**Kick-off: four-wheel electric kart chassis**

Our customer is an integrator who equips karts for driving schools and leisure tracks. Every site wants a different seat, guard or timing box. His fitters must be able to bolt these on anywhere along the chassis with hand tools, without drilling or welding. We supply the running chassis; he adds the seat.

**Volume and cost**
- 50 a year.
- Works cost at most €4,000 each, with no more than €10,000 of tooling in all.

**Size and load**
- At most 950 mm wide (track gates) and 1,500 mm long (trailer bay).
- At most 75 kg, so two people can lift it.
- Driver and seat: 90 kg.
- Each wheel must take 680 N upward.

**Driving**
- 36 V system rated at 720 W. At least 20 km/h on the flat, and 15 minutes at rated power.
- The sites' chargers give 42 V, 2 A through a 5.5 x 2.1 mm plug.
- Pull away and park on a 10 % ramp.
- Turn inside a 3 m outer radius, with at most 1¼ turns of the steering wheel from lock to lock. The steering must survive 37 N m from the driver.
- Stop at 0.5 g with no more than 400 N on the pedal.
- Tracks have cable ramps and rough joints. Keep 20 mm of upward wheel travel with the driver aboard, and 40 mm under the frame at full travel.

**Driver**
- Children and adults share karts. The steering wheel must move at least 120 mm fore and aft without tools, then hold a 500 N two-handed pull.
- Emergency stop within reach; key switch; front, tail and stop lamps; a number plate at the nose.

**Environment**
- Outdoors, in rain and dust. Electrics to IP54.

Processes and suppliers are open.

## Design

## What the track asks of it

I allow 67 kg for the kart, so 157 kg rolls: 1,540 N, or 385 N a wheel. The 680 N wheel load is 1.8 times that.

Turning the wheels at a standstill with the brakes on needs about 0.8 × 385 N × 80 mm = 25 N m at each kingpin. I design the steering for 1 kN in normal use. The driver's 37 N m is the abuse case.

## Choices that set the layout

| Question | Chosen | Rejected, and why |
|---|---|---|
| Frame | bolted 40 x 40 T-slot profile | Welded tube: needs a jig, and a new bracket for every site |
| Suspension | equal, parallel double wishbones | Single swing arm: 56 mm of travel on the 264 mm from pivot to tyre tilts the wheel 12° |
| Drive | two gearless hub motors | One motor with chain: sprung rear wheels would also need jointed half-shafts, against the cost aim |
| Steering | rack and pinion | Drop arm as long as the 65 mm steering arms: 65 N m at the driver's hands for 1 kN; a 12.75 mm pinion radius needs 13 N m |

## A frame that is its own mounting rail

Two lower and two upper rails make a box 185 mm wide and high. Posts and cross members, all 105 mm long, stand 72 mm before and behind the middle of each suspension. The upper slots stay open for the seat.

If each upper rail alone carried 450 N between posts 856 mm apart, it would see 96 N m. With a section modulus near 6,500 mm³ that is 15 MPa. The open middle is weaker in twist.

One side plate shape serves all four corners. It carries two milled pivot rails.

## Wheels that follow the ground

The arms are 190 mm long and droop 12° unladen. They rise 17°, which gives 56 mm of wheel travel.

The spring has about 46 N/mm and 8 mm of preload. With 60 % of the sprung weight at the rear, those wheels sink about 25 mm and keep about 30 mm. At the stop the spring alone holds about 740 N at the wheel.

The front spindle's 14 mm stub sees 680 N × 65 mm / 269 mm³ = 164 MPa, leaving out its weld, whose fatigue strength has to be worked out before release. The single rod end of a front lower arm is bent by bump and braking together. The upper ball is 219.5 mm above the road and 117 mm above the lower one, so braking with 390 N pushes the lower ball back with 390 N × 219.5 / 117 = 732 N. With the 680 N upward that makes 1.0 kN. An M12 shank would see 1.0 kN × 23 mm / 94 mm³ = 245 MPa at the jam nut; the M16 shank sees 1.0 kN × 21 mm / 244 mm³ = 86 MPa. I chose rod ends because they give adjustment without a special joint. But a broken shank would fold the wheel, so this one must be fatigue-tested. Each rear arm has two M12 rod ends, 37 mm apart, which hold and set the toe.

## Half a turn to full lock

The rack moves 39 mm each way, so on 65 mm arms the wheels turn about 37°. The pinion has 17 teeth of module 1.5 and turns 39 / 12.75 = 3.06 rad, or 175°.

In the abuse case the universal joints raise the torque at the pinion by up to 25 %, with the column at its lowest. The rack then sees 37 N m × 1.25 / 12.75 mm = 3.6 kN:

- **Steering arm:** 3.6 kN × 52 mm / 1,352 mm³ = 138 MPa, plus about 75 MPa from the tie rod's downward push.
- **Pinion tooth:** 3.6 kN / (10.4 × 1.5 × 0.30) = 770 MPa if only the width touching the round rack carries it. Hence hardened alloy steel.
- **Tie rod:** its offset from the outer ball bends it with 3.6 kN × 36 mm = 130 N m at the weld. A 16 mm rod would see 322 MPa there, close to the yield of S355. The rod is 20 mm thick, which gives 165 MPa.
- **Outer ball stud:** 3.6 kN × 24 mm = 86 N m where it enters the tie rod's head. Its 10 mm shank alone would see about 880 MPa, so the clamped collar must take much of that. A joint with a 14 mm stud, at about 320 MPa, must replace it; the steering arm's eye and the tie rod's head grow with it. Until then the 37 N m is missed. Whether the larger ball, nut and head clear the upper wishbone at full lock and bump has to be worked out.

The tie rod runs 40 mm above its outer ball. The line between the balls then droops like the wishbones, which keeps bump steer small; the bending in rod and stud is the price.

The steering arms point straight ahead, so at full lock the outer wheel turns about 7° too far and scrubs. Correct geometry would move the ball 20 mm outward. Its 23 mm flange would then reach 31.5 mm from the kingpin, and the brake disc starts at 30.3 mm.

## A column for children and adults

The column hinges on the upper rails and tilts 19°. At 509 mm radius the steering wheel moves 169 mm along its arc, of which 509 mm × (sin 51.8° − sin 32.8°) = 124 mm is fore and aft. With 16° it would be only about 102 mm, short of the 120 mm asked. The tilt takes a gas spring of 50 mm stroke and 30 mm of slide in the splined shaft; stop pins in the hinges end it. Each 0.1 mm missing from their 4.2 mm of play costs the steering wheel 3 mm fore and aft, so their holes mustn't come out small. A locking gas spring rated at 2.5 kN acts at a lever of at least 132 mm and holds 2.5 kN × 132 / 509 = 648 N at the middle of the steering wheel. It stands on one side only, to save a second spring. A splined shaft with two universal joints follows the tilt.

## Going and stopping

At 24 km/h a tyre of 131 mm radius turns at 486 rpm, where each 350 W motor is rated at 6.8 N m. Peak torque pushes with 2 × 22 / 0.131 = 336 N. The ramp needs 154 N plus about 46 N of rolling drag.

The motors have no brake, so every wheel has a disc. With 750 N on the 19 mm master cylinder the front circuit reaches 2.6 MPa. A front wheel then brakes with 2.6 × 380 mm² × 2 × 0.4 × 64 / 131 = about 390 N. Braking unloads the rear, so a valve limits that circuit to 0.8 MPa, about 119 N a wheel. The same valve locks it for parking, but trapped pressure fades as the fluid cools, and the kart could roll away: parking on the ramp is missed. The rear calipers must be a dearer type that a hand lever and cable can also clamp. The lever's place, the cables' way to the sprung wheels and the hand force that holds 154 N at the tyres have to be worked out.

The return spring adds at most 228 N, so the foot needs (750 + 228) × 33 / 90 = 359 N.

## Dry electrics and two series of plugs

Battery, fuse, contactor, controllers and board lie in a gasketed tray between the lower rails. Cables leave through glands. The stop button cuts the contactor and both controllers' enable. The brake-switch, stop and contactor leads use another plug series, so they fit none of the first series' sockets. The stop and contactor plugs are alike, but their sockets lie on opposite edges of the board, and the leads are cut too short to swap. The brake switch's socket is the stop's neighbour, so its plug must have another number of poles; the model doesn't fix that yet.

The console's cables and the rear brake hose follow the left upper rail. Slack loops serve the column hinge and the wheels.

## Making fifty a year

| Pieces | Material | Process, and what it asks |
|---|---|---|
| Rails, posts, column | 6063-T6 | Sawn stock profile; square ends, jig-drilled |
| Wishbones, steering arms | S355 | Laser-cut, welded; bores finished after welding |
| Kingpins; spindles | S355; 42CrMo4 | Turned; spindles preheated for welding |
| Uprights, rack housing, pivot rails | 6061-T6 | Milled from bar |
| Front rims | 5052-H32 | Spun halves, bolted round the tyre |
| Discs | stainless 420 | Laser-cut, hardened, ground |
| Rack; pinion | C45; 42CrMo4 | Teeth cut, induction-hardened, ground |
| Tray, lid; console | 5052; 6061 | Laser-cut, tray folded |
| Dash pod, plate holder | ASA | Printed; no tool |
| Steering-wheel grip | foam | Moulded round an aluminium core |

The tooling limit rules out die castings. Motors, dampers, joints, calipers, controllers and lamps are bought.

## Building and servicing

1. Join the lower rails; fit outriggers, the wired tray and its lid.
2. Fit the steering gear, upper rails and console.
3. Add side plates, then each corner built aside, then wheels and calipers.
4. Fit column, steering wheel, pedals and lamps; connect the cables and brake hoses; set toe and bleed both circuits.

A front wheel comes off once its caliper and axle nut are removed. The tray lid is wider than the gap between the upper rails, so it must leave sideways past the pedals.

## Check against the brief

| Target | Verdict |
|---|---|
| Width, length | Met: 854 of 950 mm and about 1,272 of 1,500 mm |
| 75 kg | To be weighed; estimate 62 to 67 kg |
| 90 kg driver and seat | Rail bending low: 15 MPa, where 6063-T6 yields at about 170 MPa; frame twist to be tested |
| 680 N a wheel | To be tested; bent rod ends are the weak spot, and the front lower ones need a fatigue test |
| 20 mm travel left | About 30 mm by calculation; to be tested |
| 40 mm under frame | 44 mm at the tail with the rear fully compressed, before the tyres' own squash; to be tested. If they squash by more than 4 mm, dampers of shorter stroke must end the travel sooner |
| 36 V, 720 W | Met on ratings: two 350 W motors and about 17 W of auxiliaries |
| 20 km/h, 15 min | 24 km/h rated; 281 Wh gives about 19 min at 80 % efficiency; to be tested |
| Charger | Met: 5.5 x 2.1 mm socket rated 48 V, 3 A, for 42 V, 2 A |
| 10 % ramp | Pulling away: 336 N against 200 N, to be tested. Parking missed: 238 N against 154 N only while the pressure lasts; the hand lever is still to be worked out, and its hold to be tested |
| 3 m radius, 1¼ turns | Met: under 2.5 m and 0.97 turn |
| 37 N m steering | Missed: the ball studs' shanks see about 880 MPa unless their collars help. Pinion teeth highly stressed, to be tested |
| 0.5 g, 400 N | 0.66 g at 359 N by calculation; to be tested |
| Steering wheel 120 mm, 500 N | Travel met by calculation: 124 mm fore and aft, freed without tools by the gas spring's lever; spring holds 648 N, joints to be tested |
| Fitting without drilling | Met on the upper rails behind the console, where the top slots are free; nuts slide in from the rear with the end cap off. The other open stretches need swing-in nuts M8, which enter through the slot's face; the 20 for each kart aren't in the model yet |
| Stop, key, lamps, number plate | Key, lamps and plate met: fitted. The stop button's reach isn't shown: it lies about 410 mm from the middle of the steering wheel and must be tried with the smallest driver in the customer's seat |
| IP54 | Tray, motors, throttle sensor and brake switch to be tested. The display is open to water: its window needs a gasket and the pod's cable notch a seal. The keypads must be a sealed type |
| Cost and tooling | Not costed; both have to be worked out against €4,000 and €10,000 before release. Stock profile, laser-cut parts, hub motors and shared shapes serve it |
| Lid removal | To be tried on the first kart |

## Open points

The model that follows doesn't yet contain these changes:

- **No release without them:** outer ball studs, parking brake, swing-in nuts, display seals and sealed keypads, brake-switch plug.

Nor is there a release before the spindle's weld, the works cost and the tooling are worked out and the front lower rod ends have passed their fatigue test.

design.py (build123d, millimetres) builds the pieces and their assembly, and ends with product, the parts list, where each made piece names the folder of its shop programs. Its other words: bodies: what moves as one, the first standing still; joins: how the copies of a body hold; joints: a tree, each at 0 in the pose drawn; stops: copies that meet at the end of a range; loops: pins that close a linkage; couples: gears, screws, belts and cables; followers: pushed along until they touch; rolls: how it runs on the floor; springs: their two ends; cables: drawn only; order: each copy with the way it comes from, and how far; show: about six seconds of the product at work; along: threaded on before the wire is fixed; bends: pressed aside as the other moves; limbs: a latch, tab or flap that bends as part of its piece; carries: the load of its use; yearly: how many are made in a year; spec: the ratings, loads, sizes and flows of such a product; drives: what moves each axis; tools: tool points with their payload. Part 1 of 4:

FILE: design.py
"""Four-wheel electric kart chassis of T-slot profile: double wishbones all round, rack steering, tilting column, two hub motors."""

from collections import namedtuple
from functools import cache
from math import acos, atan, atan2, cos, degrees, dist, hypot, pi, radians, sin, tan

from build123d import *


# Sizes are in the frame's own axes: x across, y rearward from the middle of the front suspension, z up.
X, Y, Z = Vector(1, 0, 0), Vector(0, 1, 0), Vector(0, 0, 1)
SIDES = (1, -1)
LEAD_IN, PIN_PRESS, RING_PRESS = 0.4, 0.03, 0.01  # dowel holes are reamed under size; bearing seats are M7 and k5
HUB_PRESS = 0.025  # N7 for rings that turn in a light-alloy hub, which the brake warms; these bearings have C3 play
ROUGH_PLAY = 0.3  # beside a face that is sawn, laser-cut or placed by welding
PITCH = {3: 0.5, 4: 0.7, 5: 0.8, 6: 1, 8: 1.25, 10: 1.5, 12: 1.75, 16: 2}
CLEAR = {3: 3.4, 4: 4.5, 5: 5.5, 6: 6.6, 8: 9}
TAP_DRILL = {3: 2.5, 4: 3.3, 5: 4.2, 6: 5, 8: 6.8, 10: 8.5, 12: 10.2}
Drilling = namedtuple("Drilling", "kind at along d depth sink through")


def plain(at, along, d, depth, sink=0, through=True):
    return Drilling("drill", Vector(at), Vector(along), d, depth, sink, through)


def sunk(at, along, m, depth):
    """Clearance hole with the countersink of an ISO 10642 head."""
    return plain(at, along, CLEAR[m], depth, round(2.24 * m, 2))


def reamed(at, along, d, depth, through=True):
    return Drilling("ream", Vector(at), Vector(along), d, depth, d + 2 * LEAD_IN, through)


def tapped(at, along, m, depth, through=False):
    return Drilling("tap", Vector(at), Vector(along), m, depth, m + 2 * LEAD_IN if m > 4 else 0, through)


def polar(r, angle):
    return r * cos(radians(angle)), r * sin(radians(angle))


def circle_of(diameter, count, first=0):
    return [polar(diameter / 2, first + 360 * k / count) for k in range(count)]


# Frame
PROFILE, PROFILE_R, CORE_BORE = 40, 3, 6.8  # 40 x 40, slot 8, core tapped M8
SLOT, LIP, SLOT_DEPTH, CAVITY, CAVITY_FLOOR = 8.2, 4.3, 12.3, 24, 11.4
HALF = PROFILE / 2
STRUT = 105  # posts and cross members
RAIL_X = (STRUT + PROFILE) / 2
FRAME_X = RAIL_X + HALF
LOW_Z = 142
TOP_Z = LOW_Z + PROFILE + STRUT
WHEELBASE = 1000
POST_Y = 72  # from each axle
NOSE_Y, TAIL_Y = -POST_Y - HALF, WHEELBASE + POST_Y + HALF
RAIL, MID_Y = TAIL_Y - NOSE_Y, WHEELBASE / 2
POSTS_Y = [axle + s * POST_Y for axle in (0, WHEELBASE) for s in (-1, 1)]
CAP = 3
BEAM, BEAM_Y = 360, NOSE_Y - HALF
OUTRIGGER, OUTRIGGER_Y = 144.5, 220
GUSSET_HOLE = 22

# Wheels
TYRE_R, TYRE_W, BEAD_R, BEAD_W, FLANGE_R = 131, 66, 82.5, 42, 92  # 10 x 2.50 on a 6.5 inch rim
TREAD_REPEATS, GROOVE_W, GROOVE_DEPTH, TREAD_SEAM = 9, 4, 2, 0.8
BEAD_SQUEEZE, BEAD_PINCH = 3, 1  # the airless tyre is stretched over its seat and pinched by each flange
GROOVES = [((-23, 0), (23, 23)), ((-23, 14), (23, 38)), ((14, 33.5), (-12, 45.5)), ((-21, 28), (-11, 33.5)), ((11, 4), (21, 9.5))]  # (across, degrees) from end to end
FRONT_Z, REAR_Z, FRONT_X, REAR_X = TYRE_R, 146, 381, 384.5
DISC_D, DISC_T, DISC_BORE, HUB_X = 145, 2.8, 33, 340
DISC_SCREWS = circle_of(44, 6)  # six-bolt disc standard: M5 on 44
RIM_SCREWS, RIM_T, RIM_PILOT, RIM_BEND = circle_of(60, 6, 30), 3, 42, 4
HUB_L, HUB_FACE = 56, FRONT_X - RIM_T - HUB_X
BEARING_6002, BEARING_6001, WASHER_M12 = (15, 32, 9), (12, 28, 8), (13, 24, 2.5)
CALIPER_HOLES, TAB_T, SHIM = [(58, s * 25.5) for s in SIDES], 6, 1  # IS mount, M6 at 51, centred on the disc by shims
AXLE_D, KEY_W, KEY_L, KEYWAY_TO = 15, 5, 20, 9.8  # key and keyway to DIN 6885
CLAMP_D, CLAMP_L, AXLE_THREAD = 36, 28, 14  # the clamp is a nut on the motor's axle

# Suspension
PIVOT_X, PIVOT_Z = 121, (LOW_Z, 259)
ARM, DROOP, ARM_T, TRAVEL = 190, 12, 10, (0, 17)  # unladen, the dampers stand at full length
JACKING = 2.5  # with caster, full lock presses the inner wheel down; its arms rise so many degrees
KINGPIN_X = PIVOT_X + ARM * cos(radians(DROOP))
BALL_Z = [z - ARM * sin(radians(DROOP)) for z in PIVOT_Z]
CASTER_SHIFT = 9  # the lower front ball joint lies so far ahead of the arms' middle, the upper one so far behind it
CASTER = degrees(atan2(2 * CASTER_SHIFT, BALL_Z[1] - BALL_Z[0]))
FRONT_Y = (FRONT_Z - BALL_Z[0]) * tan(radians(CASTER)) - CASTER_SHIFT
RAKE = degrees(atan((REAR_Z - FRONT_Z) / (WHEELBASE - FRONT_Y)))  # the frame leans back until all four tyres stand on the floor
STANCE = Pos(0, FRONT_Y, FRONT_Z) * Rot(-RAKE, 0, 0) * Pos(0, -FRONT_Y, -FRONT_Z)
REAR_BOSS_Y = 18.5  # each rear arm has two rod ends, which hold the wheel's toe
CALIPER_X = KINGPIN_X + TAB_T / 2
SIDE_T, SIDE_WINDOW, HOSE_Z = 6, 30, 186
SIDE_POST_Z = 172
SIDE_SCREWS = [(s * y, z) for s in SIDES for y, z in ((POST_Y, SIDE_POST_Z), (55, TOP_Z), (83, LOW_Z))]
COMB_L, COMB_H, COMB_NOSE, COMB_SCREW_Y = 146, 26, 10, 34  # pivot rail
COMB_BACK, COMB_FLOOR = PIVOT_X - FRAME_X - SIDE_T, 16.5
EYE_Y, EYE_R, EYE_TIP = 56.5, 14, 46
SLEEVE_RING, BUSH_D, BUSH_L, BUSH_FLANGE = (10, 14, 13), 16, 12, 1  # each eye turns on a hardened ring that the pivot bolt clamps
EYE_SLOT = EYE_Y + ARM_T / 2 + BUSH_FLANGE + ROUGH_PLAY
BOSS_AT, BOSS_L, BOSS_AF, FINGER, SHANK_WINDOW = 143, 13, 20, 6, (19, 13)
HEAVY_SHANK, HEAVY_AF, HEAVY_L = 16, 24, 18  # the single rod end of a front lower arm takes bump and braking together
ROD_END_R, ROD_END_W, ROD_END_SHANK, BALL_W, BALL_R = 16, 12, 54, 16, 11.1  # ISO 12240-4 size 12
SAFETY_D, SAFETY_T = 24, 5.5  # wider than the ball, so that it also catches the rod end's housing
SHOCK_FOOT, SHOCK_EYE_W, SHOCK_TAB_T = (103, 27), 24, 4  # along and above the lower arm
SEAT_Z, SPRING_OD, SPRING_WIRE, SPRING_COILS, SPRING_FITTED, SPRING_FREE = 42, 49, 6.5, 5, 84, 92


def shock_foot(bump=0):
    """The lower eye of a coil-over, as (x, z)."""
    x, z = polar(hypot(*SHOCK_FOOT), degrees(atan2(SHOCK_FOOT[1], SHOCK_FOOT[0])) - DROOP + bump)
    return PIVOT_X + x, PIVOT_Z[0] + z


def shock_length(bump=0):
    return dist(shock_foot(bump), (PIVOT_X, PIVOT_Z[1]))


def knuckle_at(s):
    """A front knuckle's own axes: the origin on the axle, z up the kingpin."""
    return Pos(s * KINGPIN_X, FRONT_Y, FRONT_Z) * Rot(-CASTER, 0, 0)


BARREL_D, BARREL_Z, NECK_D, SPIGOT_D = 26, (-11, 72), 15, 11.97  # kingpin, heights from the axle
KINGPIN_BALLS = [(z - FRONT_Z) / cos(radians(CASTER)) for z in BALL_Z]
SPINDLE_D, SPINDLE_STUB, SPINDLE_SEAT = 18, 14, 9  # the spindle's shoulder stands on a spot face
TAB_GROOVE, TAB_FLOOR = (10, 42), 10.5  # a groove in the barrel locates the caliper's tab
STEER_ARM, STEER_ARM_Z, STEER_ARM_T, STEER_ARM_W, STEER_EYE = 65, 6.5, 12, BARREL_D, 28
OUTER_BALL = Vector(0, -STEER_ARM, STEER_ARM_Z + STEER_ARM_T / 2)  # down in the arm: the line between the tie rod's balls droops as the wishbones do
OUTER_JOINT_D, STUD_SEAT = 20, 24
UPRIGHT_X, UPRIGHT_Z, UPRIGHT_W, NOTCH_Z = (-16, 26), (-58, 88), 70, (-23, 53)  # from the ball joints' line and the axle
NOTCH_X = CALIPER_X - KINGPIN_X
REAR_TAB_SCREWS = [(-10, 34), (10, 34)]

# Steering gear
MODULE, TEETH, BACKLASH, FACE_WIDTH = 1.5, 17, 0.1, 16
PINION_Y, RACK_Z, RACK_D, RACK_L, RACK_TEETH, LIMITER_T = -17, 189, 20, 272, 21, 3
RACK_OFFSET = MODULE * TEETH / 2 + RACK_D / 2 - MODULE  # the rack lies ahead of the pinion
RACK_Y = PINION_Y - RACK_OFFSET
FOOT_T, HOUSING_W, HOUSING_H, HOUSING_NOSE, GUIDE_SEAT = 8, 52, 41, -55, (24, 12)
GUIDE_X, WIPER_X, WIPER_GROOVE = 97, 93.5, (22.4, 2)  # the guides cover the teeth at full lock and end in an O-ring 20 x 1.5
RACK_FLAT, PAD_D, PAD_L = 9, 10.15, 12  # a pad on the rack's flat back keeps it from rolling and takes up the mesh
HOUSING_Z = LOW_Z + HALF + FOOT_T
RACK_TRAVEL = RACK_L / 2 - GUIDE_X
HOUSING_SCREWS, COVER_SCREWS = [(0, -46), (18, 18), (-18, 18)], [(21, 0), (0, 21), (-21, 0)]
FOOT_SCREWS = [(s * x, y) for x, y in ((20, POSTS_Y[0]), (RAIL_X, -10)) for s in SIDES]  # two in the cross member, two in the rails
INNER_NECK = 15
INNER_BALL = Vector(RACK_L / 2 + LIMITER_T + INNER_NECK, RACK_Y, RACK_Z)
TIE_DROP = (knuckle_at(1).inverse() * Pos(INNER_BALL)).position.Z - OUTER_BALL.Z  # the rod lies square to the kingpin, so far above the outer ball
TIE_ROD = ((knuckle_at(1) * Pos(OUTER_BALL + Z * TIE_DROP)).position - INNER_BALL).length
TIE_D, TIE_L, TIE_BAR = 20, 103, 63
TIE_HEAD_D, TIE_HEAD_H, TIE_HEAD_SEAT, TIE_HEAD_FLOOR = 35, 30, 14, 16
TIE_FROM = TIE_ROD - TIE_HEAD_SEAT - TIE_L  # turning the inner ball's stud sets the toe
SHAFT_D, SHAFT_AF, YOKE, YOKE_BORE, LOWER_CROSS_Z = 15, 12, 64, 28, 282  # 15 mm double-D steering shaft
PINCH_BOLT, PINCH_GROOVE = Vector(-12.5, 9.5, 50), (12.6, 6)  # each pinch bolt passes through a groove in its shaft
PINCH_IN = PINCH_BOLT.Z - YOKE + YOKE_BORE  # from the shaft's end
SLIP, SPLINE, SPLINE_L = (-20, 10), (10, 12, 2.5), 60  # the intermediate shaft is telescopic

# Column: its own axes are x across, n behind the profiles' middle, s up along them from the hinge
LEAN, TILT = 40, (-6, 13)
HINGE_H, HINGE_BASE, HINGE_CLIP, LEAVES = 36, 10, 12, ((-12.9, -7.2), (13.1, HALF))
HINGE_PIN, PIN_HEAD, CLIP_GROOVE = 10, (14, 2.6), (8, 1.1)  # a short pin through each pair of leaves, with a DIN 6799 clip
TILT_PIN, TILT_HOLE = (6, 12), 10.2  # a dowel in each outer leaf stands in a wider hole of the leaf beside it and ends the tilt both ways
TILT_PIN_AT = polar((TILT_HOLE - TILT_PIN[0]) / 4 / sin(radians(TILT[1] - TILT[0]) / 4), (sum(TILT) / 2 - LEAN) / 2)
HINGE = Vector(0, POSTS_Y[0], TOP_Z + HALF + HINGE_H)
COLUMN = Pos(HINGE) * Rot(-LEAN, 0, 0)
COLUMN_TOP, SHAFT_N, UPPER_CROSS_S, WHEEL_S = 406, 44, 258, 507
SLEEVE_S, SLEEVE_D, SLEEVE_L, SLEEVE_FLANGE = UPPER_CROSS_S + YOKE, 43, 115, (66, 6)
SLEEVE_SCREWS = circle_of(55, 4, 45)
DASH_T, POD_W, POD_H, POD_R, POD_WALL = 6, 80, 18, 20, 2.4
POD_N = -HALF - POD_W / 2
POD_SCREWS = [(s * 52, POD_N + t * 33) for s in SIDES for t in SIDES]
DISPLAY, DISPLAY_SCREWS = (72, 44), [(s * 42, POD_N + t * 18) for s in SIDES for t in SIDES]
STAY_PIN, STAY_BASE, STAY_HEAD_S, STAY_SCREWS, STAY_GAP = 22, 14, 300, (22, 42), 10.2  # gas spring brackets
STAY_FOOT_Y = 70
LOWER_CROSS = Vector(0, PINION_Y, LOWER_CROSS_Z)
UPPER_CROSS = (COLUMN * Pos(0, SHAFT_N, UPPER_CROSS_S)).position
MID_SHAFT = round((UPPER_CROSS - LOWER_CROSS).length - 2 * (YOKE - YOKE_BORE))
STAY_FOOT = Vector(RAIL_X, STAY_FOOT_Y, TOP_Z + HALF + STAY_PIN)


def stay_head(tilt=0):
    return (COLUMN * Rot(tilt, 0, 0) * Pos(RAIL_X, HALF + STAY_PIN, STAY_HEAD_S)).position


# Steering wheel: heights from the rim's middle plane
RIM_R, GRIP_R, CORE_T, CORE_W, SPOKES, SPOKE_W = 126, 15, 8, 16, (0, 90, 180), 46
SPIDER_T, SPIDER_D, SPIDER_BEND, DISH = 5, 78, 15, 4.5
SPIDER_Z = -CORE_T / 2 - SPIDER_T - DISH
SPOKE_LINE = [(0, SPIDER_Z + SPIDER_T / 2), (43, SPIDER_Z + SPIDER_T / 2), (66, SPIDER_Z + SPIDER_T / 2 + DISH), (90, SPIDER_Z + SPIDER_T / 2 + DISH)]
SPOKE_SCREWS, WHEEL_SCREWS = [(82, 13), (82, -13)], circle_of(56, 6, 30)
WHEEL_HUB_AF, WHEEL_HUB_H, WHEEL_BOSS, WHEEL_HUB_SEAT, NUT_ROOM = 72, 23, (36, 31), 30, 30
WHEEL_HUB_S = WHEEL_S + SPIDER_Z - WHEEL_HUB_H - WHEEL_BOSS[1]
PADDLE_T, PADDLE_SCREWS, PADDLE_POST = 0.8, [(28, 7), (28, -7)], 20  # screws on spacers end the pull

# Pedals: a along the tread, b toward the driver, both from the pivot
PEDAL_X, PEDAL_Z, PEDAL_W, PEDAL_L, PEDAL_LEAN, PEDAL_TRAVEL = 209, 176, 58, 103, 24, 20
TREAD_B, RIBS, RIB_PITCH, RIB_GAP, RIB_DEPTH, PUSH_A = (10, 20), 9, 6.5, 3, 2, 36
BASE_T, CHEEK_T, BASE_L, BASE_SCREW_X, ROLLER_D = 5, 2.5, 126, 11, 18
PEDAL_AXLE, PUSH_PIN, EAR_B, EAR_CHAMFER = 9, 8, 7, 3
BASE_Z = LOW_Z + HALF - PEDAL_Z
HEEL = (TREAD_B[0] * sin(radians(PEDAL_LEAN)) - BASE_Z - BASE_T) / cos(radians(PEDAL_LEAN))  # the heel rests on the base
ROLLER = (Rot(PEDAL_LEAN + PEDAL_TRAVEL, 0, 0) * Pos(0, TREAD_B[0] - ROLLER_D / 2, 95)).position
PLUNGER_Y, PLUNGER_Z, SENDER_Y, SENDER_SCREWS = -PUSH_A * sin(radians(PEDAL_LEAN)) - PUSH_PIN / 2, 29, -75, (-82, -116)
PLUNGER_CAP, CAP_SPIGOT, SENDER_STROKE = 7, (16, 4), 12
SENDER_L, SENDER_TOP, CYLINDER_L, CYLINDER_PORTS = 48, PLUNGER_Z + 14, 70, (20, 62)  # one port for each brake circuit
PLUNGER_TRAVEL = PUSH_A * (sin(radians(PEDAL_LEAN + PEDAL_TRAVEL)) - sin(radians(PEDAL_LEAN)))
RETURN_OD, RETURN_WIRE, RETURN_COILS, RETURN_FITTED, RETURN_FREE = 22, 2.8, 9, PLUNGER_Y - PLUNGER_CAP - SENDER_Y, 66  # it carries a resting foot
HEEL_L, HEEL_T, HEEL_WALL, HEEL_LIP = 150, 2.5, 38, 16  # a folded pan behind each outrigger
HEEL_SCREW = HEEL_T + GUSSET_HOLE

# Lamps and number plate
LAMP_X, LAMP_Z, LAMP_W, LAMP_H, LAMP_CLIP, LAMP_PIVOT, LAMP_FORK = 148.5, 227.5, 97, 77, 18, 17.5, (32, 24, 2)
PLATE_Z, HOLDER, PLATE = 224.5, (170, 117, 7, 18), (160, 107, 1, 13)  # width, height, thickness, corner
HOLDER_SCREWS = [(s * RAIL_X, t * 32) for s in SIDES for t in SIDES]
WIRE_Z = 222  # the head lamps' cables
TAIL_Z, TAIL_D, TAIL_DEPTH, TAIL_SCREWS, BRACKET_T = 219.5, 140, 32, [(22, -24), (-22, -24)], 2

# Sealed electrics tray between the lower rails
TRAY_Y = (140, 860)
TRAY_T, TRAY_W, TRAY_FLANGE, END_WALL_T, LID_T = 1.5, STRUT - 1, 172, 4, 2
TRAY_FLOOR, TRAY_TOP = LOW_Z - HALF + TRAY_T, LOW_Z + HALF + TRAY_T
GASKET_T, GASKET_X, GASKET_END, LID_SPACER = 3, (54, 66), 8, (6.4, 12, 2)
LID_Z = TRAY_TOP + LID_SPACER[2]  # spacers under the lid limit the gasket's squeeze to a third
TRAY_SCREWS = [(s * RAIL_X, TRAY_Y[0] + 20 + 136 * k) for s in SIDES for k in range(6)]
GLAND_Z, FRONT_GLAND_X, FRONT_GLAND_L, GLAND_WAYS, MOTOR_GLAND_X, TAIL_GLAND_X = 139, 19, 26, circle_of(6.8, 3, 90), 12, 35
FRONT_GLANDS, REAR_GLANDS = [s * FRONT_GLAND_X for s in SIDES], [s * x for s in SIDES for x in (MOTOR_GLAND_X, TAIL_GLAND_X)]
BOARD, BOARD_Y, BOARD_HOLES = (84, 110, 1.6), 232, [(s * 37, t * 50) for s in SIDES for t in SIDES]
BATTERY, BATTERY_Y = (70, 310, 38), 552
FUSE_AT, CONTACTOR_AT, CONTROLLERS_AT = (-22, 342), (20, 342), [(s * 24, 789) for s in SIDES]
EAR_Y, CONTROLLER_EAR_Y, BATTERY_EAR_Y = 25, 46, 166
STUDS = [(x, y + s * ear) for (x, y), ear in ((FUSE_AT, EAR_Y), (CONTACTOR_AT, EAR_Y), ((0, BATTERY_Y), BATTERY_EAR_Y), *((c, CONTROLLER_EAR_Y) for c in CONTROLLERS_AT)) for s in SIDES]
GROMMET_HOLE = 20

# Console on the upper rails, between the driver's knees
CONSOLE_Y, CONSOLE_W, CONSOLE_T = (330, 470), 172, 3
CONSOLE_SCREWS = [(s * RAIL_X, y + t * 15) for s in SIDES for y, t in zip(CONSOLE_Y, SIDES)]
VALVE_Y, KEY_SWITCH_Y, STOP_Y, SOCKET_X = 355, 400, 445, 32
SWITCH_D, SWITCH_FLAT, SWITCH_DEPTH = 16, 7, 33  # 16 mm panel switches with a flat against turning
CLIP_WAY, CLIP_PITCH, CLIPS_Y = 4, 12, (260, 600, 780)  # twin clips on the left upper rail carry a hose and a cable
TEE_Y = POSTS_Y[1:3]


# ---------------------------------------------------------------- sketches and features


def outline(points, plane=Plane.XY):
    """A face through corners (u, v), or (u, v, radius) where they are rounded."""
    if sum(a[0] * b[1] - b[0] * a[1] for a, b in zip(points, [*points[1:], points[0]])) < 0:
        points = points[::-1]
    with BuildSketch() as sketch:
        Polygon(*[p[:2] for p in points], align=None)
        for u, v, r in (p for p in points if len(p) == 3):
            fillet(sketch.vertices().sort_by_distance((u, v, 0))[0], r)
    return plane * sketch.sketch.face()


def belt(circles, plane=Plane.XY):
    """The face inside a belt drawn round circles (u, v, radius), given anticlockwise."""
    pairs = list(zip(circles, [*circles[1:], circles[0]]))
    normals = [degrees(atan2(b[1] - a[1], b[0] - a[0]) - acos((a[2] - b[2]) / dist(a[:2], b[:2]))) for a, b in pairs]
    with BuildSketch() as sketch:
        with BuildLine():
            for (a, b), out, following in zip(pairs, normals, [*normals[1:], normals[0]]):
                Line(Vector(a[:2]) + polar(a[2], out), Vector(b[:2]) + polar(b[2], out))
                CenterArc(b[:2], b[2], out, (following - out) % 360)
        make_face()
    face = sketch.sketch.face()
    return plane * (face if face.normal_at().Z > 0 else -face)


def mirrored(half):
    """An outline from its half above the u axis."""
    return [*half, *[(u, -v, *r) for u, v, *r in reversed(half) if v]]


def rectangle(u0, u1, v0, v1, r=0):
    return [(u, v, r) if r else (u, v) for u, v in ((u0, v0), (u1, v0), (u1, v1), (u0, v1))]


def strip(line, t, r):
    """The edge view of sheet of thickness t, bent along a middle line with inside radius r."""
    ways = [atan2(b[1] - a[1], b[0] - a[0]) for a, b in zip(line, line[1:])]
    turns = [0, *((b - a + pi) % (2 * pi) - pi for a, b in zip(ways, ways[1:])), 0]
    edges = []
    for side in SIDES:
        edge = []
        for (u, v), way, turn in zip(line, [ways[0], *ways], turns):
            du, dv = polar(side * t / 2 / cos(turn / 2), degrees(way + turn / 2) + 90)
            edge.append((u + du, v + dv, r if turn * side > 0 else r + t) if turn else (u + du, v + dv))
        edges.append(edge)
    return edges[0] + edges[1][::-1]


def section(points):
    """Half the section of a round piece, as (radius, z)."""
    return outline(points, Plane.XZ)


def tube_section(bore, outside, z0, z1, c=LEAD_IN):
    r, R = bore / 2, outside / 2
    return [(r + c, z0), (R - c, z0), (R, z0 + c), (R, z1 - c), (R - c, z1), (r + c, z1), (r, z1 - c), (r, z0 + c)]


def block(x0, x1, y0, y1, z0, z1, mode=Mode.ADD):
    with Locations(((x0 + x1) / 2, (y0 + y1) / 2, (z0 + z1) / 2)):
        Box(abs(x1 - x0), abs(y1 - y0), abs(z1 - z0), mode=mode)


def boss(at, along, d, length, mode=Mode.ADD):
    with Locations(Plane(Vector(at), z_dir=along)):
        Cylinder(d / 2, length, align=(Align.CENTER, Align.CENTER, Align.MIN), mode=mode)


def bore(at, along, d, depth):
    boss(at, along, d, depth, Mode.SUBTRACT)


def drill(holes):
    for h in holes:
        bore(h.at, h.along, h.d, h.depth)
        if h.kind == "tap" and not h.through:
            bore(h.at, h.along, TAP_DRILL[h.d], h.depth + 2 * PITCH[h.d])
        if h.sink:
            with Locations(Plane(h.at, z_dir=h.along)):
                Cone(h.sink / 2, h.d / 2 - 0.2, (h.sink - h.d) / 2 + 0.2, align=(Align.CENTER, Align.CENTER, Align.MIN), mode=Mode.SUBTRACT)


def hexagon(af, z0, z1, mode=Mode.ADD):
    extrude(outline(circle_of(af / cos(pi / 6), 6), Plane.XY.offset(z0)), z1 - z0, mode=mode)


def flats(z0, z1, at=Location()):
    """The two flats of a steering shaft, square to y."""
    with Locations(at):
        for s in SIDES:
            block(-SHAFT_D, SHAFT_D, s * SHAFT_AF / 2, s * SHAFT_D, z0, z1, Mode.SUBTRACT)


# ---------------------------------------------------------------- frame


@cache
def profile_section():
    neck, wide, floor = SLOT / 2, CAVITY / 2, CAVITY_FLOOR / 2
    slot = mirrored([(HALF + 1, neck), (HALF - LIP, neck), (HALF - LIP, wide), (HALF - SLOT_DEPTH + wide - floor, wide), (HALF - SLOT_DEPTH, floor)])
    with BuildSketch() as sketch:
        RectangleRounded(PROFILE, PROFILE, PROFILE_R)
        Circle(CORE_BORE / 2, mode=Mode.SUBTRACT)
        with PolarLocations(0, 4):
            Polygon(*slot, align=None, mode=Mode.SUBTRACT)
    return sketch.sketch.face()


def profile(length, holes):
    with BuildPart() as part:
        extrude(profile_section(), length / 2, both=True)
        drill(holes)
    return part.part


def end_thread(length, end, depth):
    return tapped((0, 0, end * length / 2), -Z * end, 8, depth, through=True)


def key_hole(along, z):
    """A hexagon key reaches the screw head in the far slot through this hole."""
    return plain(Z * z - along * (HALF - SLOT_DEPTH), along, CORE_BORE, 2 * (HALF - SLOT_DEPTH))


COLUMN_L = COLUMN_TOP - HINGE_H
LOWER_RAIL_HOLES = [end_thread(RAIL, -1, 14), *[key_hole(Y, y - MID_Y) for y in POSTS_Y], *[key_hole(X, y - MID_Y) for y in (*POSTS_Y, OUTRIGGER_Y)]]
UPPER_RAIL_HOLES = [key_hole(way, y - MID_Y) for way in (X, Y) for y in POSTS_Y]
STRUT_HOLES = [end_thread(STRUT, end, 24) for end in SIDES]
BEAM_HOLES = [key_hole(Y, s * RAIL_X) for s in SIDES]
OUTRIGGER_HOLES = [end_thread(OUTRIGGER, -1, 24)]
COLUMN_HOLES = [end_thread(COLUMN_L, -1, 18), end_thread(COLUMN_L, 1, 16), key_hole(X, COLUMN_L / 2 - HALF)]


def make_lower_rail():
    return profile(RAIL, LOWER_RAIL_HOLES)


def make_upper_rail():
    return profile(RAIL - 2 * CAP, UPPER_RAIL_HOLES)


def make_frame_strut():
    return profile(STRUT, STRUT_HOLES)


def make_lamp_beam():
    return profile(BEAM, BEAM_HOLES)


def make_outrigger():
    return profile(OUTRIGGER, OUTRIGGER_HOLES)


def make_column_profile():
    return profile(COLUMN_L, COLUMN_HOLES)


SIDE_PLATE_HOLES = [*[sunk((y, z, SIDE_T), -Z, 6, SIDE_T) for y, z in SIDE_SCREWS], *[sunk((s * COMB_SCREW_Y, z, 0), Z, 6, SIDE_T) for s in SIDES for z in PIVOT_Z],
                    plain((0, LOW_Z, SIDE_T), -Z, CLEAR[6], SIDE_T)]


def make_side_plate():
    with BuildPart() as part:
        extrude(outline(rectangle(NOSE_Y, -NOSE_Y, LOW_Z - HALF, TOP_Z + HALF, PROFILE_R)), SIDE_T)
        for s in SIDES:  # a window for the rack each way, so that one plate serves all four corners
            bore((s * RACK_Y, RACK_Z, 0), Z, SIDE_WINDOW, SIDE_T)
        bore((0, HOSE_Z, 0), Z, GROMMET_HOLE, SIDE_T)  # for the brake hose and the motor's cable
        drill(SIDE_PLATE_HOLES)
    return part.part


# ---------------------------------------------------------------- suspension

COMB_SLOTS = [(-SHOCK_EYE_W / 2 - 0.02, SHOCK_EYE_W / 2 + 0.02), *[(s * (EYE_SLOT - SLEEVE_RING[2] - 0.04), s * EYE_SLOT) for s in SIDES]]
PIVOT_RAIL_HOLES = [*[plain((0, s * COMB_L / 2, 0), -Y * s, 10.1, COMB_L / 2 - 5, 10.9) for s in SIDES], *[tapped((-COMB_BACK, s * COMB_SCREW_Y, 0), X, 6, 12) for s in SIDES],
                    plain((-COMB_BACK, 0, 0), X, CLEAR[6], COMB_BACK - COMB_FLOOR)]  # the lower rail is also screwed right through to the frame


def make_pivot_rail():
    with BuildPart() as part:
        block(-COMB_BACK, COMB_NOSE, -COMB_L / 2, COMB_L / 2, -COMB_H / 2, COMB_H / 2)
        chamfer(part.edges().filter_by(Axis.Y).group_by(Axis.X)[-1], 1)
        for y0, y1 in COMB_SLOTS:
            block(-COMB_FLOOR, COMB_NOSE, y0, y1, -COMB_H, COMB_H, Mode.SUBTRACT)
        drill(PIVOT_RAIL_HOLES)
    return part.part


def arm_plate(bosses, af=BOSS_AF, width=SHANK_WINDOW[1]):
    """The flat A of an arm; x runs out from the pivot. Each boss is welded between two fingers."""
    inner, outer, notch = EYE_Y - ARM_T / 2 - ROUGH_PLAY, EYE_Y + ARM_T / 2 + ROUGH_PLAY, af / 2 + ROUGH_PLAY
    apex, window = BOSS_AT + BOSS_L - 1, SHANK_WINDOW[0]
    leg = [(EYE_TIP + 4, outer + 7, 12), (EYE_R + 1, outer + 7), (EYE_R + 1, outer), (EYE_TIP, outer),
           (EYE_TIP, inner), (EYE_R + 1, inner), (EYE_R + 1, inner - 7), (EYE_TIP + 14, inner - 7, 12), (SHOCK_FOOT[0] - 17, 30, 8)]
    with BuildPart() as part:
        extrude(outline([(apex, min(bosses) - notch - FINGER), (apex, max(bosses) + notch + FINGER), *mirrored(leg)]), ARM_T / 2, both=True)
        for y in bosses:
            block(BOSS_AT, apex, y - notch, y + notch, -ARM_T, ARM_T, Mode.SUBTRACT)
            extrude(belt([(x, y, width / 2) for x in (BOSS_AT - window + width / 2, BOSS_AT)]), ARM_T, both=True, mode=Mode.SUBTRACT)  # room for the tap and the rod end's shank
    return part.part


def make_wishbone():
    """A front upper arm; turned over, it serves left and right."""
    return arm_plate([CASTER_SHIFT])


def make_lower_wishbone():
    """A front lower arm, with room for the thicker rod end."""
    return arm_plate([CASTER_SHIFT], HEAVY_AF, HEAVY_SHANK + 1)


def make_rear_wishbone():
    return arm_plate([s * REAR_BOSS_Y for s in SIDES])


ARM_EYE_HOLES = [reamed((0, 0, ARM_T / 2), -Z, BUSH_D, ARM_T)]


def make_arm_eye():
    with BuildPart() as part:
        extrude(belt([(0, 0, EYE_R), (EYE_TIP - 1, 1 - ARM_T / 2, 1), (EYE_TIP - 1, ARM_T / 2 - 1, 1)]), ARM_T / 2, both=True)
        drill(ARM_EYE_HOLES)
    return part.part


ARM_BOSS_HOLES = [tapped((0, 0, BOSS_L), -Z, 12, BOSS_L, through=True)]


def make_arm_boss():
    with BuildPart() as part:
        hexagon(BOSS_AF, 0, BOSS_L)
        drill(ARM_BOSS_HOLES)
    return part.part


HEAVY_BOSS_HOLES = [tapped((0, 0, HEAVY_L), -Z, HEAVY_SHANK, HEAVY_L, through=True)]


def make_heavy_boss():
    with BuildPart() as part:
        hexagon(HEAVY_AF, 0, HEAVY_L)
        drill(HEAVY_BOSS_HOLES)
    return part.part


SHOCK_TAB_HOLES = [plain((0, 0, SHOCK_TAB_T), -Z, 8.1, SHOCK_TAB_T)]


def make_shock_tab():
    foot = ARM_T / 2 - SHOCK_FOOT[1]
    with BuildPart() as part:
        extrude(outline([(-13, foot), (13, foot), (13, 11, 10), (-13, 11, 10)]), SHOCK_TAB_T)
        drill(SHOCK_TAB_HOLES)
    return part.part


def coil(outside, wire, length):
    with BuildPart() as part:
        boss((0, 0, 0), Z, outside, length)
        bore((0, 0, 0), Z, outside - 2 * wire, length)
    return part.part


def make_road_spring():
    return coil(SPRING_OD, SPRING_WIRE, SPRING_FITTED)


def kingpin_end(ball, shoulder, way):
    """From the barrel's shoulder over neck and spigot to one end."""
    seat, end = ball - way * BALL_W / 2, ball + way * (BALL_W / 2 - 0.2)
    return [(BARREL_D / 2, shoulder - way), (BARREL_D / 2 - 1, shoulder), (NECK_D / 2 + 1, shoulder), (NECK_D / 2, shoulder + way), (NECK_D / 2, seat), (SPIGOT_D / 2, seat),
            (SPIGOT_D / 2, end - way * LEAD_IN), (SPIGOT_D / 2 - LEAD_IN, end), (0, end)]


KINGPIN_SECTION = kingpin_end(KINGPIN_BALLS[0], BARREL_Z[0], -1)[::-1] + kingpin_end(KINGPIN_BALLS[1], BARREL_Z[1], 1)
KINGPIN_ENDS = (KINGPIN_SECTION[0][1], KINGPIN_SECTION[-1][1])
KINGPIN_HOLES = [tapped((0, 0, KINGPIN_ENDS[0]), Z, 8, 14), tapped((0, 0, KINGPIN_ENDS[1]), -Z, 8, 14), reamed((SPINDLE_SEAT, 0, 0), -X, SPINDLE_STUB, 2 * SPINDLE_SEAT)]
SPOT_FACES = [((s * BARREL_D / 2, 0, 0), -X * s, SPINDLE_D + 0.25, BARREL_D / 2 - SPINDLE_SEAT) for s in SIDES]  # one for the shoulder, one for the plug weld
TAB_GROOVE_W = TAB_T + 0.1


def make_kingpin():
    with BuildPart() as part:
        revolve(section(KINGPIN_SECTION), Axis.Z)
        for pocket in SPOT_FACES:
            bore(*pocket)
        drill(KINGPIN_HOLES)
        extrude(belt([(0, z, TAB_GROOVE_W / 2) for z in TAB_GROOVE], Plane.XZ.offset(-BARREL_D / 2)), BARREL_D / 2 - TAB_FLOOR, mode=Mode.SUBTRACT)
    return part.part


SAFETY_SECTION = [(CLEAR[8] / 2, 0), (NECK_D / 2, 0), (SAFETY_D / 2, 2.5), (SAFETY_D / 2, SAFETY_T - 1), (SAFETY_D / 2 - 2.5, SAFETY_T), (CLEAR[8] / 2, SAFETY_T)]
SAFETY_HOLES = [sunk((0, 0, SAFETY_T), -Z, 8, SAFETY_T)]


def make_safety_washer():
    """Its cone clamps the ball and leaves the housing room to tilt."""
    with BuildPart() as part:
        revolve(section(SAFETY_SECTION), Axis.Z)
        drill(SAFETY_HOLES)
    return part.part


# z from the kingpin's axis; the seat takes two 6002 bearings, the end a washer and an M12 lock nut
SEAT_FROM, NUT_END = round(HUB_X - KINGPIN_X, 2), WASHER_M12[2] + 16
SEAT_TO, SPINDLE_END, SPINDLE_RELIEF = SEAT_FROM + HUB_L - 2, SEAT_FROM + HUB_L + NUT_END, (9.6, 2.65)
STUB_R = (SPINDLE_STUB - 0.02) / 2
SPINDLE_SECTION = [(0, -SPINDLE_SEAT), (STUB_R - 0.5, -SPINDLE_SEAT), (STUB_R, 0.5 - SPINDLE_SEAT), (STUB_R, SPINDLE_SEAT), (SPINDLE_D / 2, SPINDLE_SEAT), (SPINDLE_D / 2, SEAT_FROM),
                   (AXLE_D / 2, SEAT_FROM), (AXLE_D / 2, SEAT_TO - 0.5), (AXLE_D / 2 - 0.5, SEAT_TO), (SPINDLE_RELIEF[0] / 2, SEAT_TO), (SPINDLE_RELIEF[0] / 2, SEAT_TO + SPINDLE_RELIEF[1]),
                   (6, SEAT_TO + SPINDLE_RELIEF[1]), (6, SPINDLE_END - 1.2), (4.8, SPINDLE_END), (0, SPINDLE_END)]


def make_spindle():
    with BuildPart() as part:
        revolve(section(SPINDLE_SECTION), Axis.Z)
    return part.part


STEERING_ARM_HOLES = [reamed((STEER_ARM, 0, 0), Z, OUTER_JOINT_D - PIN_PRESS, STEER_ARM_T)]


def make_steering_arm():
    with BuildPart() as part:
        extrude(outline(rectangle(8, STEER_ARM, -STEER_ARM_W / 2, STEER_ARM_W / 2)), STEER_ARM_T)
        boss((STEER_ARM, 0, 0), Z, STEER_EYE, STEER_ARM_T)
        bore((0, 0, 0), Z, BARREL_D + 0.2, STEER_ARM_T)
        drill(STEERING_ARM_HOLES)
    return part.part


def caliper_tab(root, holes):
    reach, spread = CALIPER_HOLES[0]
    with BuildPart() as part:
        fork = [(reach - 8, -spread - 9, 6), (reach + 9, -spread - 9, 8), (reach + 9, -spread + 9, 8), (reach - 8, -10, 6), (reach - 8, 10, 6), (reach + 9, spread - 9, 8), (reach + 9, spread + 9, 8)]
        extrude(outline(root + fork), TAB_T)
        for x, y, m in [*[(*c, 6) for c in CALIPER_HOLES], *holes]:
            bore((x, y, 0), Z, CLEAR[m], TAB_T)
    return part.part


def make_front_caliper_tab():
    return caliper_tab([(TAB_FLOOR, TAB_GROOVE[1]), (TAB_FLOOR, TAB_GROOVE[0]), (BARREL_D / 2 + 2, TAB_GROOVE[0])], [])


def make_rear_caliper_tab():
    return caliper_tab([(22, 46, 20), (-21, 46, 6), (-21, 22, 6), (24, 22, 6), (28, -8, 12)], [(*c, 8) for c in REAR_TAB_SCREWS])


UPRIGHT_PINS = [z - REAR_Z for z in BALL_Z]
UPRIGHT_HOLES = [*[reamed((0, UPRIGHT_W / 2, z), -Y, 12 - PIN_PRESS, UPRIGHT_W) for z in UPRIGHT_PINS], reamed((UPRIGHT_X[1], 0, 0), -X, AXLE_D, UPRIGHT_X[1] - NOTCH_X),
                 *[tapped((NOTCH_X, y, z), X, 8, UPRIGHT_X[1] - NOTCH_X, through=True) for y, z in REAR_TAB_SCREWS],
                 *[tapped((UPRIGHT_X[1], 0, z), -X, 5, UPRIGHT_X[1] - 4, through=True) for z in UPRIGHT_PINS]]  # a set screw keeps each pin in place
FORKS = [(s * REAR_BOSS_Y - BALL_W / 2 - 0.05, s * REAR_BOSS_Y + BALL_W / 2 + 0.05) for s in SIDES]


def make_rear_upright():
    (x0, x1), (z0, z1), (n0, n1) = UPRIGHT_X, UPRIGHT_Z, NOTCH_Z
    with BuildPart() as part:
        extrude(section([(x1, z0), (x1, z1), (x0, z1, 8), (x0, n1), (NOTCH_X, n1, 4.5), (NOTCH_X, n0, 4.5), (x0, n0), (x0, z0, 8)]), UPRIGHT_W / 2, both=True)
        for jaw in ((n1 - 2, z1 + 10), (z0 - 10, n0 + 2)):  # forks for the rod ends
            for fork in FORKS:
                extrude(outline(rectangle(*fork, *jaw, 5.5), Plane.YZ.offset(x0)), ROD_END_R + 1 - x0, mode=Mode.SUBTRACT)
        drill(UPRIGHT_HOLES)
        block(NOTCH_X, x1, -KEY_W / 2, KEY_W / 2, 0, KEYWAY_TO, Mode.SUBTRACT)
    return part.part


# ---------------------------------------------------------------- wheels

SEAT_R, SEAT_W = (BEARING_6002[1] - RING_PRESS) / 2, BEARING_6002[2]
HUB_SEAT_R = (BEARING_6002[1] - HUB_PRESS) / 2
HUB_SECTION = [(HUB_SEAT_R + LEAD_IN, 0), (26.5, 0), (27, 0.5), (27, HUB_FACE - 10), (29, HUB_FACE - 8), (37.5, HUB_FACE - 8), (38, HUB_FACE - 7.5), (38, HUB_FACE - 0.5), (37.5, HUB_FACE), (RIM_PILOT / 2, HUB_FACE),
               (RIM_PILOT / 2, HUB_L - 1), (RIM_PILOT / 2 - 1, HUB_L), (HUB_SEAT_R + LEAD_IN, HUB_L), (HUB_SEAT_R, HUB_L - LEAD_IN), (HUB_SEAT_R, HUB_L - SEAT_W), (12.5, HUB_L - SEAT_W), (12.5, SEAT_W),
               (HUB_SEAT_R, SEAT_W), (HUB_SEAT_R, LEAD_IN)]
HUB_HOLES = [*[tapped((x, y, 0), Z, 5, 11) for x, y in DISC_SCREWS], *[tapped((x, y, HUB_FACE), -Z, 6, 12) for x, y in RIM_SCREWS]]


def make_front_hub():
    with BuildPart() as part:
        revolve(section(HUB_SECTION), Axis.Z)
        drill(HUB_HOLES)
    return part.part


SPACER_SECTION = tube_section(AXLE_D + 0.25, 19.5, 0, HUB_L - 2 * SEAT_W, 0.3)


def make_bearing_spacer():
    with BuildPart() as part:
        revolve(section(SPACER_SECTION), Axis.Z)
    return part.part


RIM_LINE = [(RIM_PILOT / 2 + 0.1, RIM_T / 2), (BEAD_R - RIM_T / 2, RIM_T / 2), (BEAD_R - RIM_T / 2, BEAD_W / 2 + RIM_T / 2), (FLANGE_R, BEAD_W / 2 + RIM_T / 2 + 2)]
RIM_HOLES = [*[plain((x, y, RIM_T), -Z, CLEAR[6], RIM_T) for x, y in RIM_SCREWS], *[plain((x, y, RIM_T), -Z, 22, RIM_T) for x, y in circle_of(114, 6)]]


def make_rim_half():
    with BuildPart() as part:
        revolve(section(strip(RIM_LINE, RIM_T, RIM_BEND)), Axis.Z)
        drill(RIM_HOLES)
    return part.part


def make_brake_disc():
    with BuildPart() as part:
        with BuildSketch():
            Circle(DISC_D / 2)
            Circle(DISC_BORE / 2, mode=Mode.SUBTRACT)
            with Locations(*DISC_SCREWS):
                Circle(CLEAR[5] / 2, mode=Mode.SUBTRACT)
            with PolarLocations(41, 6, 30):
                SlotOverall(30, 20, rotation=70, mode=Mode.SUBTRACT)
            with Locations(*circle_of(124, 18), *circle_of(132, 18, 10)):
                Circle(2.5, mode=Mode.SUBTRACT)
        extrude(amount=DISC_T)
    return part.part


# ---------------------------------------------------------------- steering gear; z = 0 is the housing's underside, on the pinion's axis

MESH_Z, LOW_BEARING_Z, TOP_BEARING_Z = RACK_Z - HOUSING_Z, 2, HOUSING_H - SEAT_W
HOUSING_BORES = [(2 * SEAT_R, TOP_BEARING_Z), (29.5, LOW_BEARING_Z + BEARING_6001[2] + 0.5), (BEARING_6001[1] - RING_PRESS, LOW_BEARING_Z), (24, 0)]
HOUSING_HOLES = [reamed((HOUSING_W / 2, -RACK_OFFSET, MESH_Z), -X, GUIDE_SEAT[0], HOUSING_W), *[tapped((x, y, 0), Z, 5, 9.5) for x, y in HOUSING_SCREWS], *[tapped((x, y, HOUSING_H), -Z, 4, 9) for x, y in COVER_SCREWS],
                 plain((0, HOUSING_NOSE, MESH_Z), Y, TAP_DRILL[12], 24), tapped((0, HOUSING_NOSE, MESH_Z), Y, 12, 16)]


def make_rack_housing():
    w = HOUSING_W / 2
    with BuildPart() as part:
        extrude(outline([(w, w, 8), (-w, w, 8), (-w, -37), (-14, -43, 7.5), (-12, HOUSING_NOSE, 4), (12, HOUSING_NOSE, 4), (14, -43, 7.5), (w, -37)]), HOUSING_H)
        for d, z in HOUSING_BORES:
            bore((0, 0, z), Z, d, HOUSING_H)
        drill(HOUSING_HOLES)
    return part.part


FOOT_HOLES = [*[sunk((x, y, 0), Z, 5, FOOT_T) for x, y in HOUSING_SCREWS], *[plain((x, y - PINION_Y, FOOT_T), -Z, CLEAR[6], FOOT_T) for x, y in FOOT_SCREWS]]


def make_rack_foot():
    """Its wings lie on the rails; its tongue stands between the front posts, which take the rack's thrust."""
    tongue, wing, posts = STRUT / 2 - ROUGH_PLAY, RAIL_X + 12, POSTS_Y[0] + HALF + 2 * ROUGH_PLAY - PINION_Y
    half = [(tongue, NOSE_Y + 4 - PINION_Y, 4), (tongue, posts, 1.5), (wing, posts, 4), (wing, HOUSING_W / 2 + 2, 6)]
    with BuildPart() as part:
        extrude(outline([*half, *[(-x, y, r) for x, y, r in reversed(half)]]), FOOT_T)
        drill(FOOT_HOLES)
    return part.part


COVER_SECTION = [(11.5, 0), (25.5, 0), (26, 0.5), (26, 2.5), (25.5, 3), (14, 3), (14, 7.5), (13, 8.5), (11.5, 8.5)]
COVER_HOLES = [plain((x, y, 3), -Z, CLEAR[4], 3) for x, y in COVER_SCREWS]


def make_pinion_cover():
    with BuildPart() as part:
        revolve(section(COVER_SECTION), Axis.Z)
        drill(COVER_HOLES)
    return part.part


GUIDE_L, GUIDE_BORE = GUIDE_X - HOUSING_W / 2, RACK_D
GUIDE_SECTION = [(GUIDE_BORE / 2 + LEAD_IN, -GUIDE_SEAT[1]), (GUIDE_SEAT[0] / 2 - LEAD_IN, -GUIDE_SEAT[1]), (GUIDE_SEAT[0] / 2 + 0.02, 1 - GUIDE_SEAT[1]), (GUIDE_SEAT[0] / 2 + 0.02, 0), (14, 0), (14, 6), (13, 7), (13, GUIDE_L - 0.5),
                 (12.5, GUIDE_L), (GUIDE_BORE / 2 + 0.2, GUIDE_L), (GUIDE_BORE / 2, GUIDE_L - 0.2), (GUIDE_BORE / 2, LEAD_IN - GUIDE_SEAT[1])]
WIPER_FROM = WIPER_X - HOUSING_W / 2 - WIPER_GROOVE[1] / 2


def make_rack_guide():
    with BuildPart() as part:
        revolve(section(GUIDE_SECTION), Axis.Z)
        bore((0, 0, WIPER_FROM), Z, *WIPER_GROOVE)
    return part.part


RACK_GROUND, RACK_FLAT_L = RACK_D - 0.06, 2 * RACK_TRAVEL + PAD_D + 4
RACK_SECTION = mirrored([(0, RACK_L / 2), (RACK_D / 2 - 0.6, RACK_L / 2), (RACK_GROUND / 2, RACK_L / 2 - 1)])
RACK_HOLES = [tapped((0, 0, s * RACK_L / 2), -Z * s, 10, 18) for s in SIDES]


def make_rack():
    """Along z, with its teeth toward +x."""
    line, flank, gap = RACK_D / 2 - MODULE, tan(radians(20)), pi * MODULE / 4 + BACKLASH / 2
    with BuildPart() as part:
        revolve(section(RACK_SECTION), Axis.Z)
        with BuildSketch(Plane.XZ):
            with GridLocations(0, pi * MODULE, 1, RACK_TEETH):
                Polygon(*mirrored([(line + h * MODULE, gap + h * MODULE * flank) for h in (1.2, -1.25)]), align=None)
        extrude(amount=RACK_D, both=True, mode=Mode.SUBTRACT)
        block(-RACK_D, -RACK_FLAT, -RACK_D, RACK_D, -RACK_FLAT_L / 2, RACK_FLAT_L / 2, Mode.SUBTRACT)
        drill(RACK_HOLES)
    return part.part


def make_rack_limiter():
    """Clamped under the inner joint, it meets the guide's end at full lock."""
    with BuildPart() as part:
        boss((0, 0, 0), Z, 24, LIMITER_T)
        bore((0, 0, 0), Z, 10.3, LIMITER_T)
    return part.part

PAD_SECTION = [(0, 0), (PAD_D / 2 - LEAD_IN, 0), (PAD_D / 2, LEAD_IN), (PAD_D / 2, PAD_L), (0, PAD_L)]


def make_rack_pad():
    with BuildPart() as part:
        revolve(section(PAD_SECTION), Axis.Z)
    return part.part


def pinch_groove(z):
    revolve(section(rectangle(PINCH_GROOVE[0] / 2, SHAFT_D, z - PINCH_GROOVE[1] / 2, z + PINCH_GROOVE[1] / 2)), Axis.Z, mode=Mode.SUBTRACT)


GEAR_Z, TIP_R = (MESH_Z - FACE_WIDTH / 2, MESH_Z + FACE_WIDTH / 2), MODULE * (TEETH + 2) / 2
PINION_TOP = LOWER_CROSS_Z - YOKE + YOKE_BORE - HOUSING_Z
JOURNALS = [((d + RING_PRESS) / 2, z, z + w) for (d, _, w), z in ((BEARING_6001, LOW_BEARING_Z), (BEARING_6002, TOP_BEARING_Z))]  # radius, from, to
(LOW_R, LOW_FROM, LOW_TO), (TOP_R, TOP_FROM, TOP_TO) = JOURNALS
PINION_SECTION = [(0, LOW_FROM), (LOW_R - 0.5, LOW_FROM), (LOW_R, LOW_FROM + 0.5), (LOW_R, LOW_TO), (7.5, LOW_TO), (7.5, GEAR_Z[0] - 0.8), (8.3, GEAR_Z[0]), (TIP_R, GEAR_Z[0]), (TIP_R, GEAR_Z[1]), (10, GEAR_Z[1]),
                  (9.2, GEAR_Z[1] + 0.8), (9.2, TOP_FROM), (TOP_R, TOP_FROM), (TOP_R, TOP_TO), (SHAFT_D / 2 - 0.01, TOP_TO + 1), (SHAFT_D / 2 - 0.01, PINION_TOP - 0.8), (SHAFT_D / 2 - 0.8, PINION_TOP), (0, PINION_TOP)]


def tooth_gap():
    """The space between two involute teeth, centred on +x."""
    pitch, root = MODULE * TEETH / 2, MODULE * (TEETH - 2.5) / 2
    base = pitch * cos(radians(20))

    def flank(r):
        roll = [tan(a) - a for a in (acos(base / r), radians(20))]
        return polar(r, degrees((pi * MODULE / 2 + BACKLASH) / (2 * pitch) + roll[0] - roll[1]))

    side = [flank(base + (TIP_R + 0.3 - base) * k / 5) for k in range(6)]
    foot = (side[0][0] * root / base, side[0][1] * root / base)
    with BuildSketch() as sketch:
        with BuildLine():
            for s in SIDES:
                Spline(*[(x, s * y) for x, y in side])
            Polyline(side[0], foot, (foot[0], -foot[1]), (side[0][0], -side[0][1]))
            Line(side[-1], (side[-1][0], -side[-1][1]))
        make_face()
    return sketch.sketch.face()


def make_pinion():
    gap = tooth_gap()
    with BuildPart() as part:
        revolve(section(PINION_SECTION), Axis.Z)
        with BuildSketch(Plane.XY.offset(MESH_Z)):
            with PolarLocations(0, TEETH, 180 / TEETH):
                add(gap)
        extrude(amount=FACE_WIDTH / 2, both=True, mode=Mode.SUBTRACT)
        flats(PINION_TOP - YOKE_BORE, PINION_TOP)
        pinch_groove(PINION_TOP - PINCH_IN)
    return part.part


TIE_SECTION = [(0, 0), (TIE_D / 2 - LEAD_IN, 0), (TIE_D / 2, LEAD_IN), (TIE_D / 2, TIE_L - LEAD_IN), (TIE_D / 2 - LEAD_IN, TIE_L), (0, TIE_L)]
TIE_HOLES = [tapped((0, 0, 0), Z, 12, 26), plain((0, TIE_D / 2, TIE_BAR), -Y, 5, TIE_D)]  # a bar in the cross hole holds it against the jam nut; the hole lies level, where bending is least


def make_tie_rod():
    with BuildPart() as part:
        revolve(section(TIE_SECTION), Axis.Z)
        drill(TIE_HOLES)
    return part.part


HEAD_R, HEAD_BORE, HEAD_POCKET = TIE_HEAD_D / 2, 10.05, 23  # the stud's nut is sunk in its top
TIE_HEAD_SECTION = [(HEAD_BORE / 2 + LEAD_IN, 0), (HEAD_R - 0.5, 0), (HEAD_R, 0.5), (HEAD_R, TIE_HEAD_H - 3), (HEAD_R - 3, TIE_HEAD_H), (HEAD_POCKET / 2 + LEAD_IN, TIE_HEAD_H), (HEAD_POCKET / 2, TIE_HEAD_H - LEAD_IN),
                    (HEAD_POCKET / 2, TIE_HEAD_FLOOR), (HEAD_BORE / 2, TIE_HEAD_FLOOR), (HEAD_BORE / 2, LEAD_IN)]
ROD_SEAT = ((HEAD_R, 0, TIE_DROP - STUD_SEAT), -X, TIE_D + 0.25, HEAD_R - TIE_HEAD_SEAT)


def make_tie_rod_head():
    """Welded to the rod, it stands on the stud of the outer joint."""
    with BuildPart() as part:
        revolve(section(TIE_HEAD_SECTION), Axis.Z)
        bore(*ROD_SEAT)
    return part.part


# ---------------------------------------------------------------- column

HINGE_FLOOR, PIN_SEAT, CABLE_WAY = HINGE_BASE - HINGE_H, HALF - PIN_HEAD[1], 14
HINGE_HOLES = [plain((0, 0, HINGE_FLOOR), -Z, CLEAR[8], HINGE_BASE), *[plain((0, s * CABLE_WAY, HINGE_FLOOR), -Z, 6, HINGE_BASE) for s in SIDES],
               reamed((PIN_SEAT, 0, 0), -X, HINGE_PIN, PIN_SEAT - LEAVES[0][0]), reamed((HALF, *TILT_PIN_AT), -X, TILT_PIN[0] - PIN_PRESS, HALF - LEAVES[1][0]),
               plain((LEAVES[0][0], *TILT_PIN_AT), X, TILT_HOLE, LEAVES[0][1] - LEAVES[0][0])]
HINGE_POCKETS = [((0, 0, HINGE_FLOOR), -Z, 14.25, 4.5), ((HALF, 0, 0), -X, PIN_HEAD[0] + 0.25, PIN_HEAD[1])]


def make_hinge_half():
    """The pin's axis is x; two halves, turned against each other, interleave."""
    leaf = [(-HALF, HINGE_FLOOR), (HALF, HINGE_FLOOR), (HALF, HALF - HINGE_CLIP), (HALF - HINGE_CLIP, HALF), (HINGE_CLIP - HALF, HALF), (-HALF, HALF - HINGE_CLIP)]
    with BuildPart() as part:
        block(-HALF, HALF, -HALF, HALF, -HINGE_H, HINGE_FLOOR)
        for x0, x1 in LEAVES:
            extrude(outline(leaf, Plane.YZ.offset(x0)), x1 - x0)
        for pocket in HINGE_POCKETS:
            bore(*pocket)
        drill(HINGE_HOLES)
    return part.part


PIN_R, CLIP_Z = (HINGE_PIN - 0.04) / 2, -LEAVES[0][1] - 0.1 - CLIP_GROOVE[1]  # z from the hinge's middle
HINGE_PIN_SECTION = [(0, CLIP_Z - 1.5), (PIN_R - LEAD_IN, CLIP_Z - 1.5), (PIN_R, CLIP_Z - 1.5 + LEAD_IN), (PIN_R, CLIP_Z), (CLIP_GROOVE[0] / 2, CLIP_Z), (CLIP_GROOVE[0] / 2, CLIP_Z + CLIP_GROOVE[1]),
                     (PIN_R, CLIP_Z + CLIP_GROOVE[1]), (PIN_R, PIN_SEAT), (PIN_HEAD[0] / 2, PIN_SEAT), (PIN_HEAD[0] / 2, HALF), (0, HALF)]


def make_hinge_pin():
    with BuildPart() as part:
        revolve(section(HINGE_PIN_SECTION), Axis.Z)
    return part.part


STAY_HOLES = [plain((9, 0, STAY_PIN), -X, 6.1, 18), *[plain((0, y, STAY_BASE), -Z, CLEAR[8], STAY_BASE) for y in STAY_SCREWS]]


def make_stay_bracket():
    tail = STAY_SCREWS[1] + 10
    with BuildPart() as part:
        extrude(outline([(-10, 0), (tail, 0), (tail, STAY_BASE), (10, STAY_BASE, 4.5), (10, STAY_PIN + 8, 8), (-10, STAY_PIN + 8, 8)], Plane.YZ), 9, both=True)
        block(-STAY_GAP / 2, STAY_GAP / 2, -10, tail, STAY_BASE, 2 * STAY_PIN, Mode.SUBTRACT)
        drill(STAY_HOLES)
    return part.part
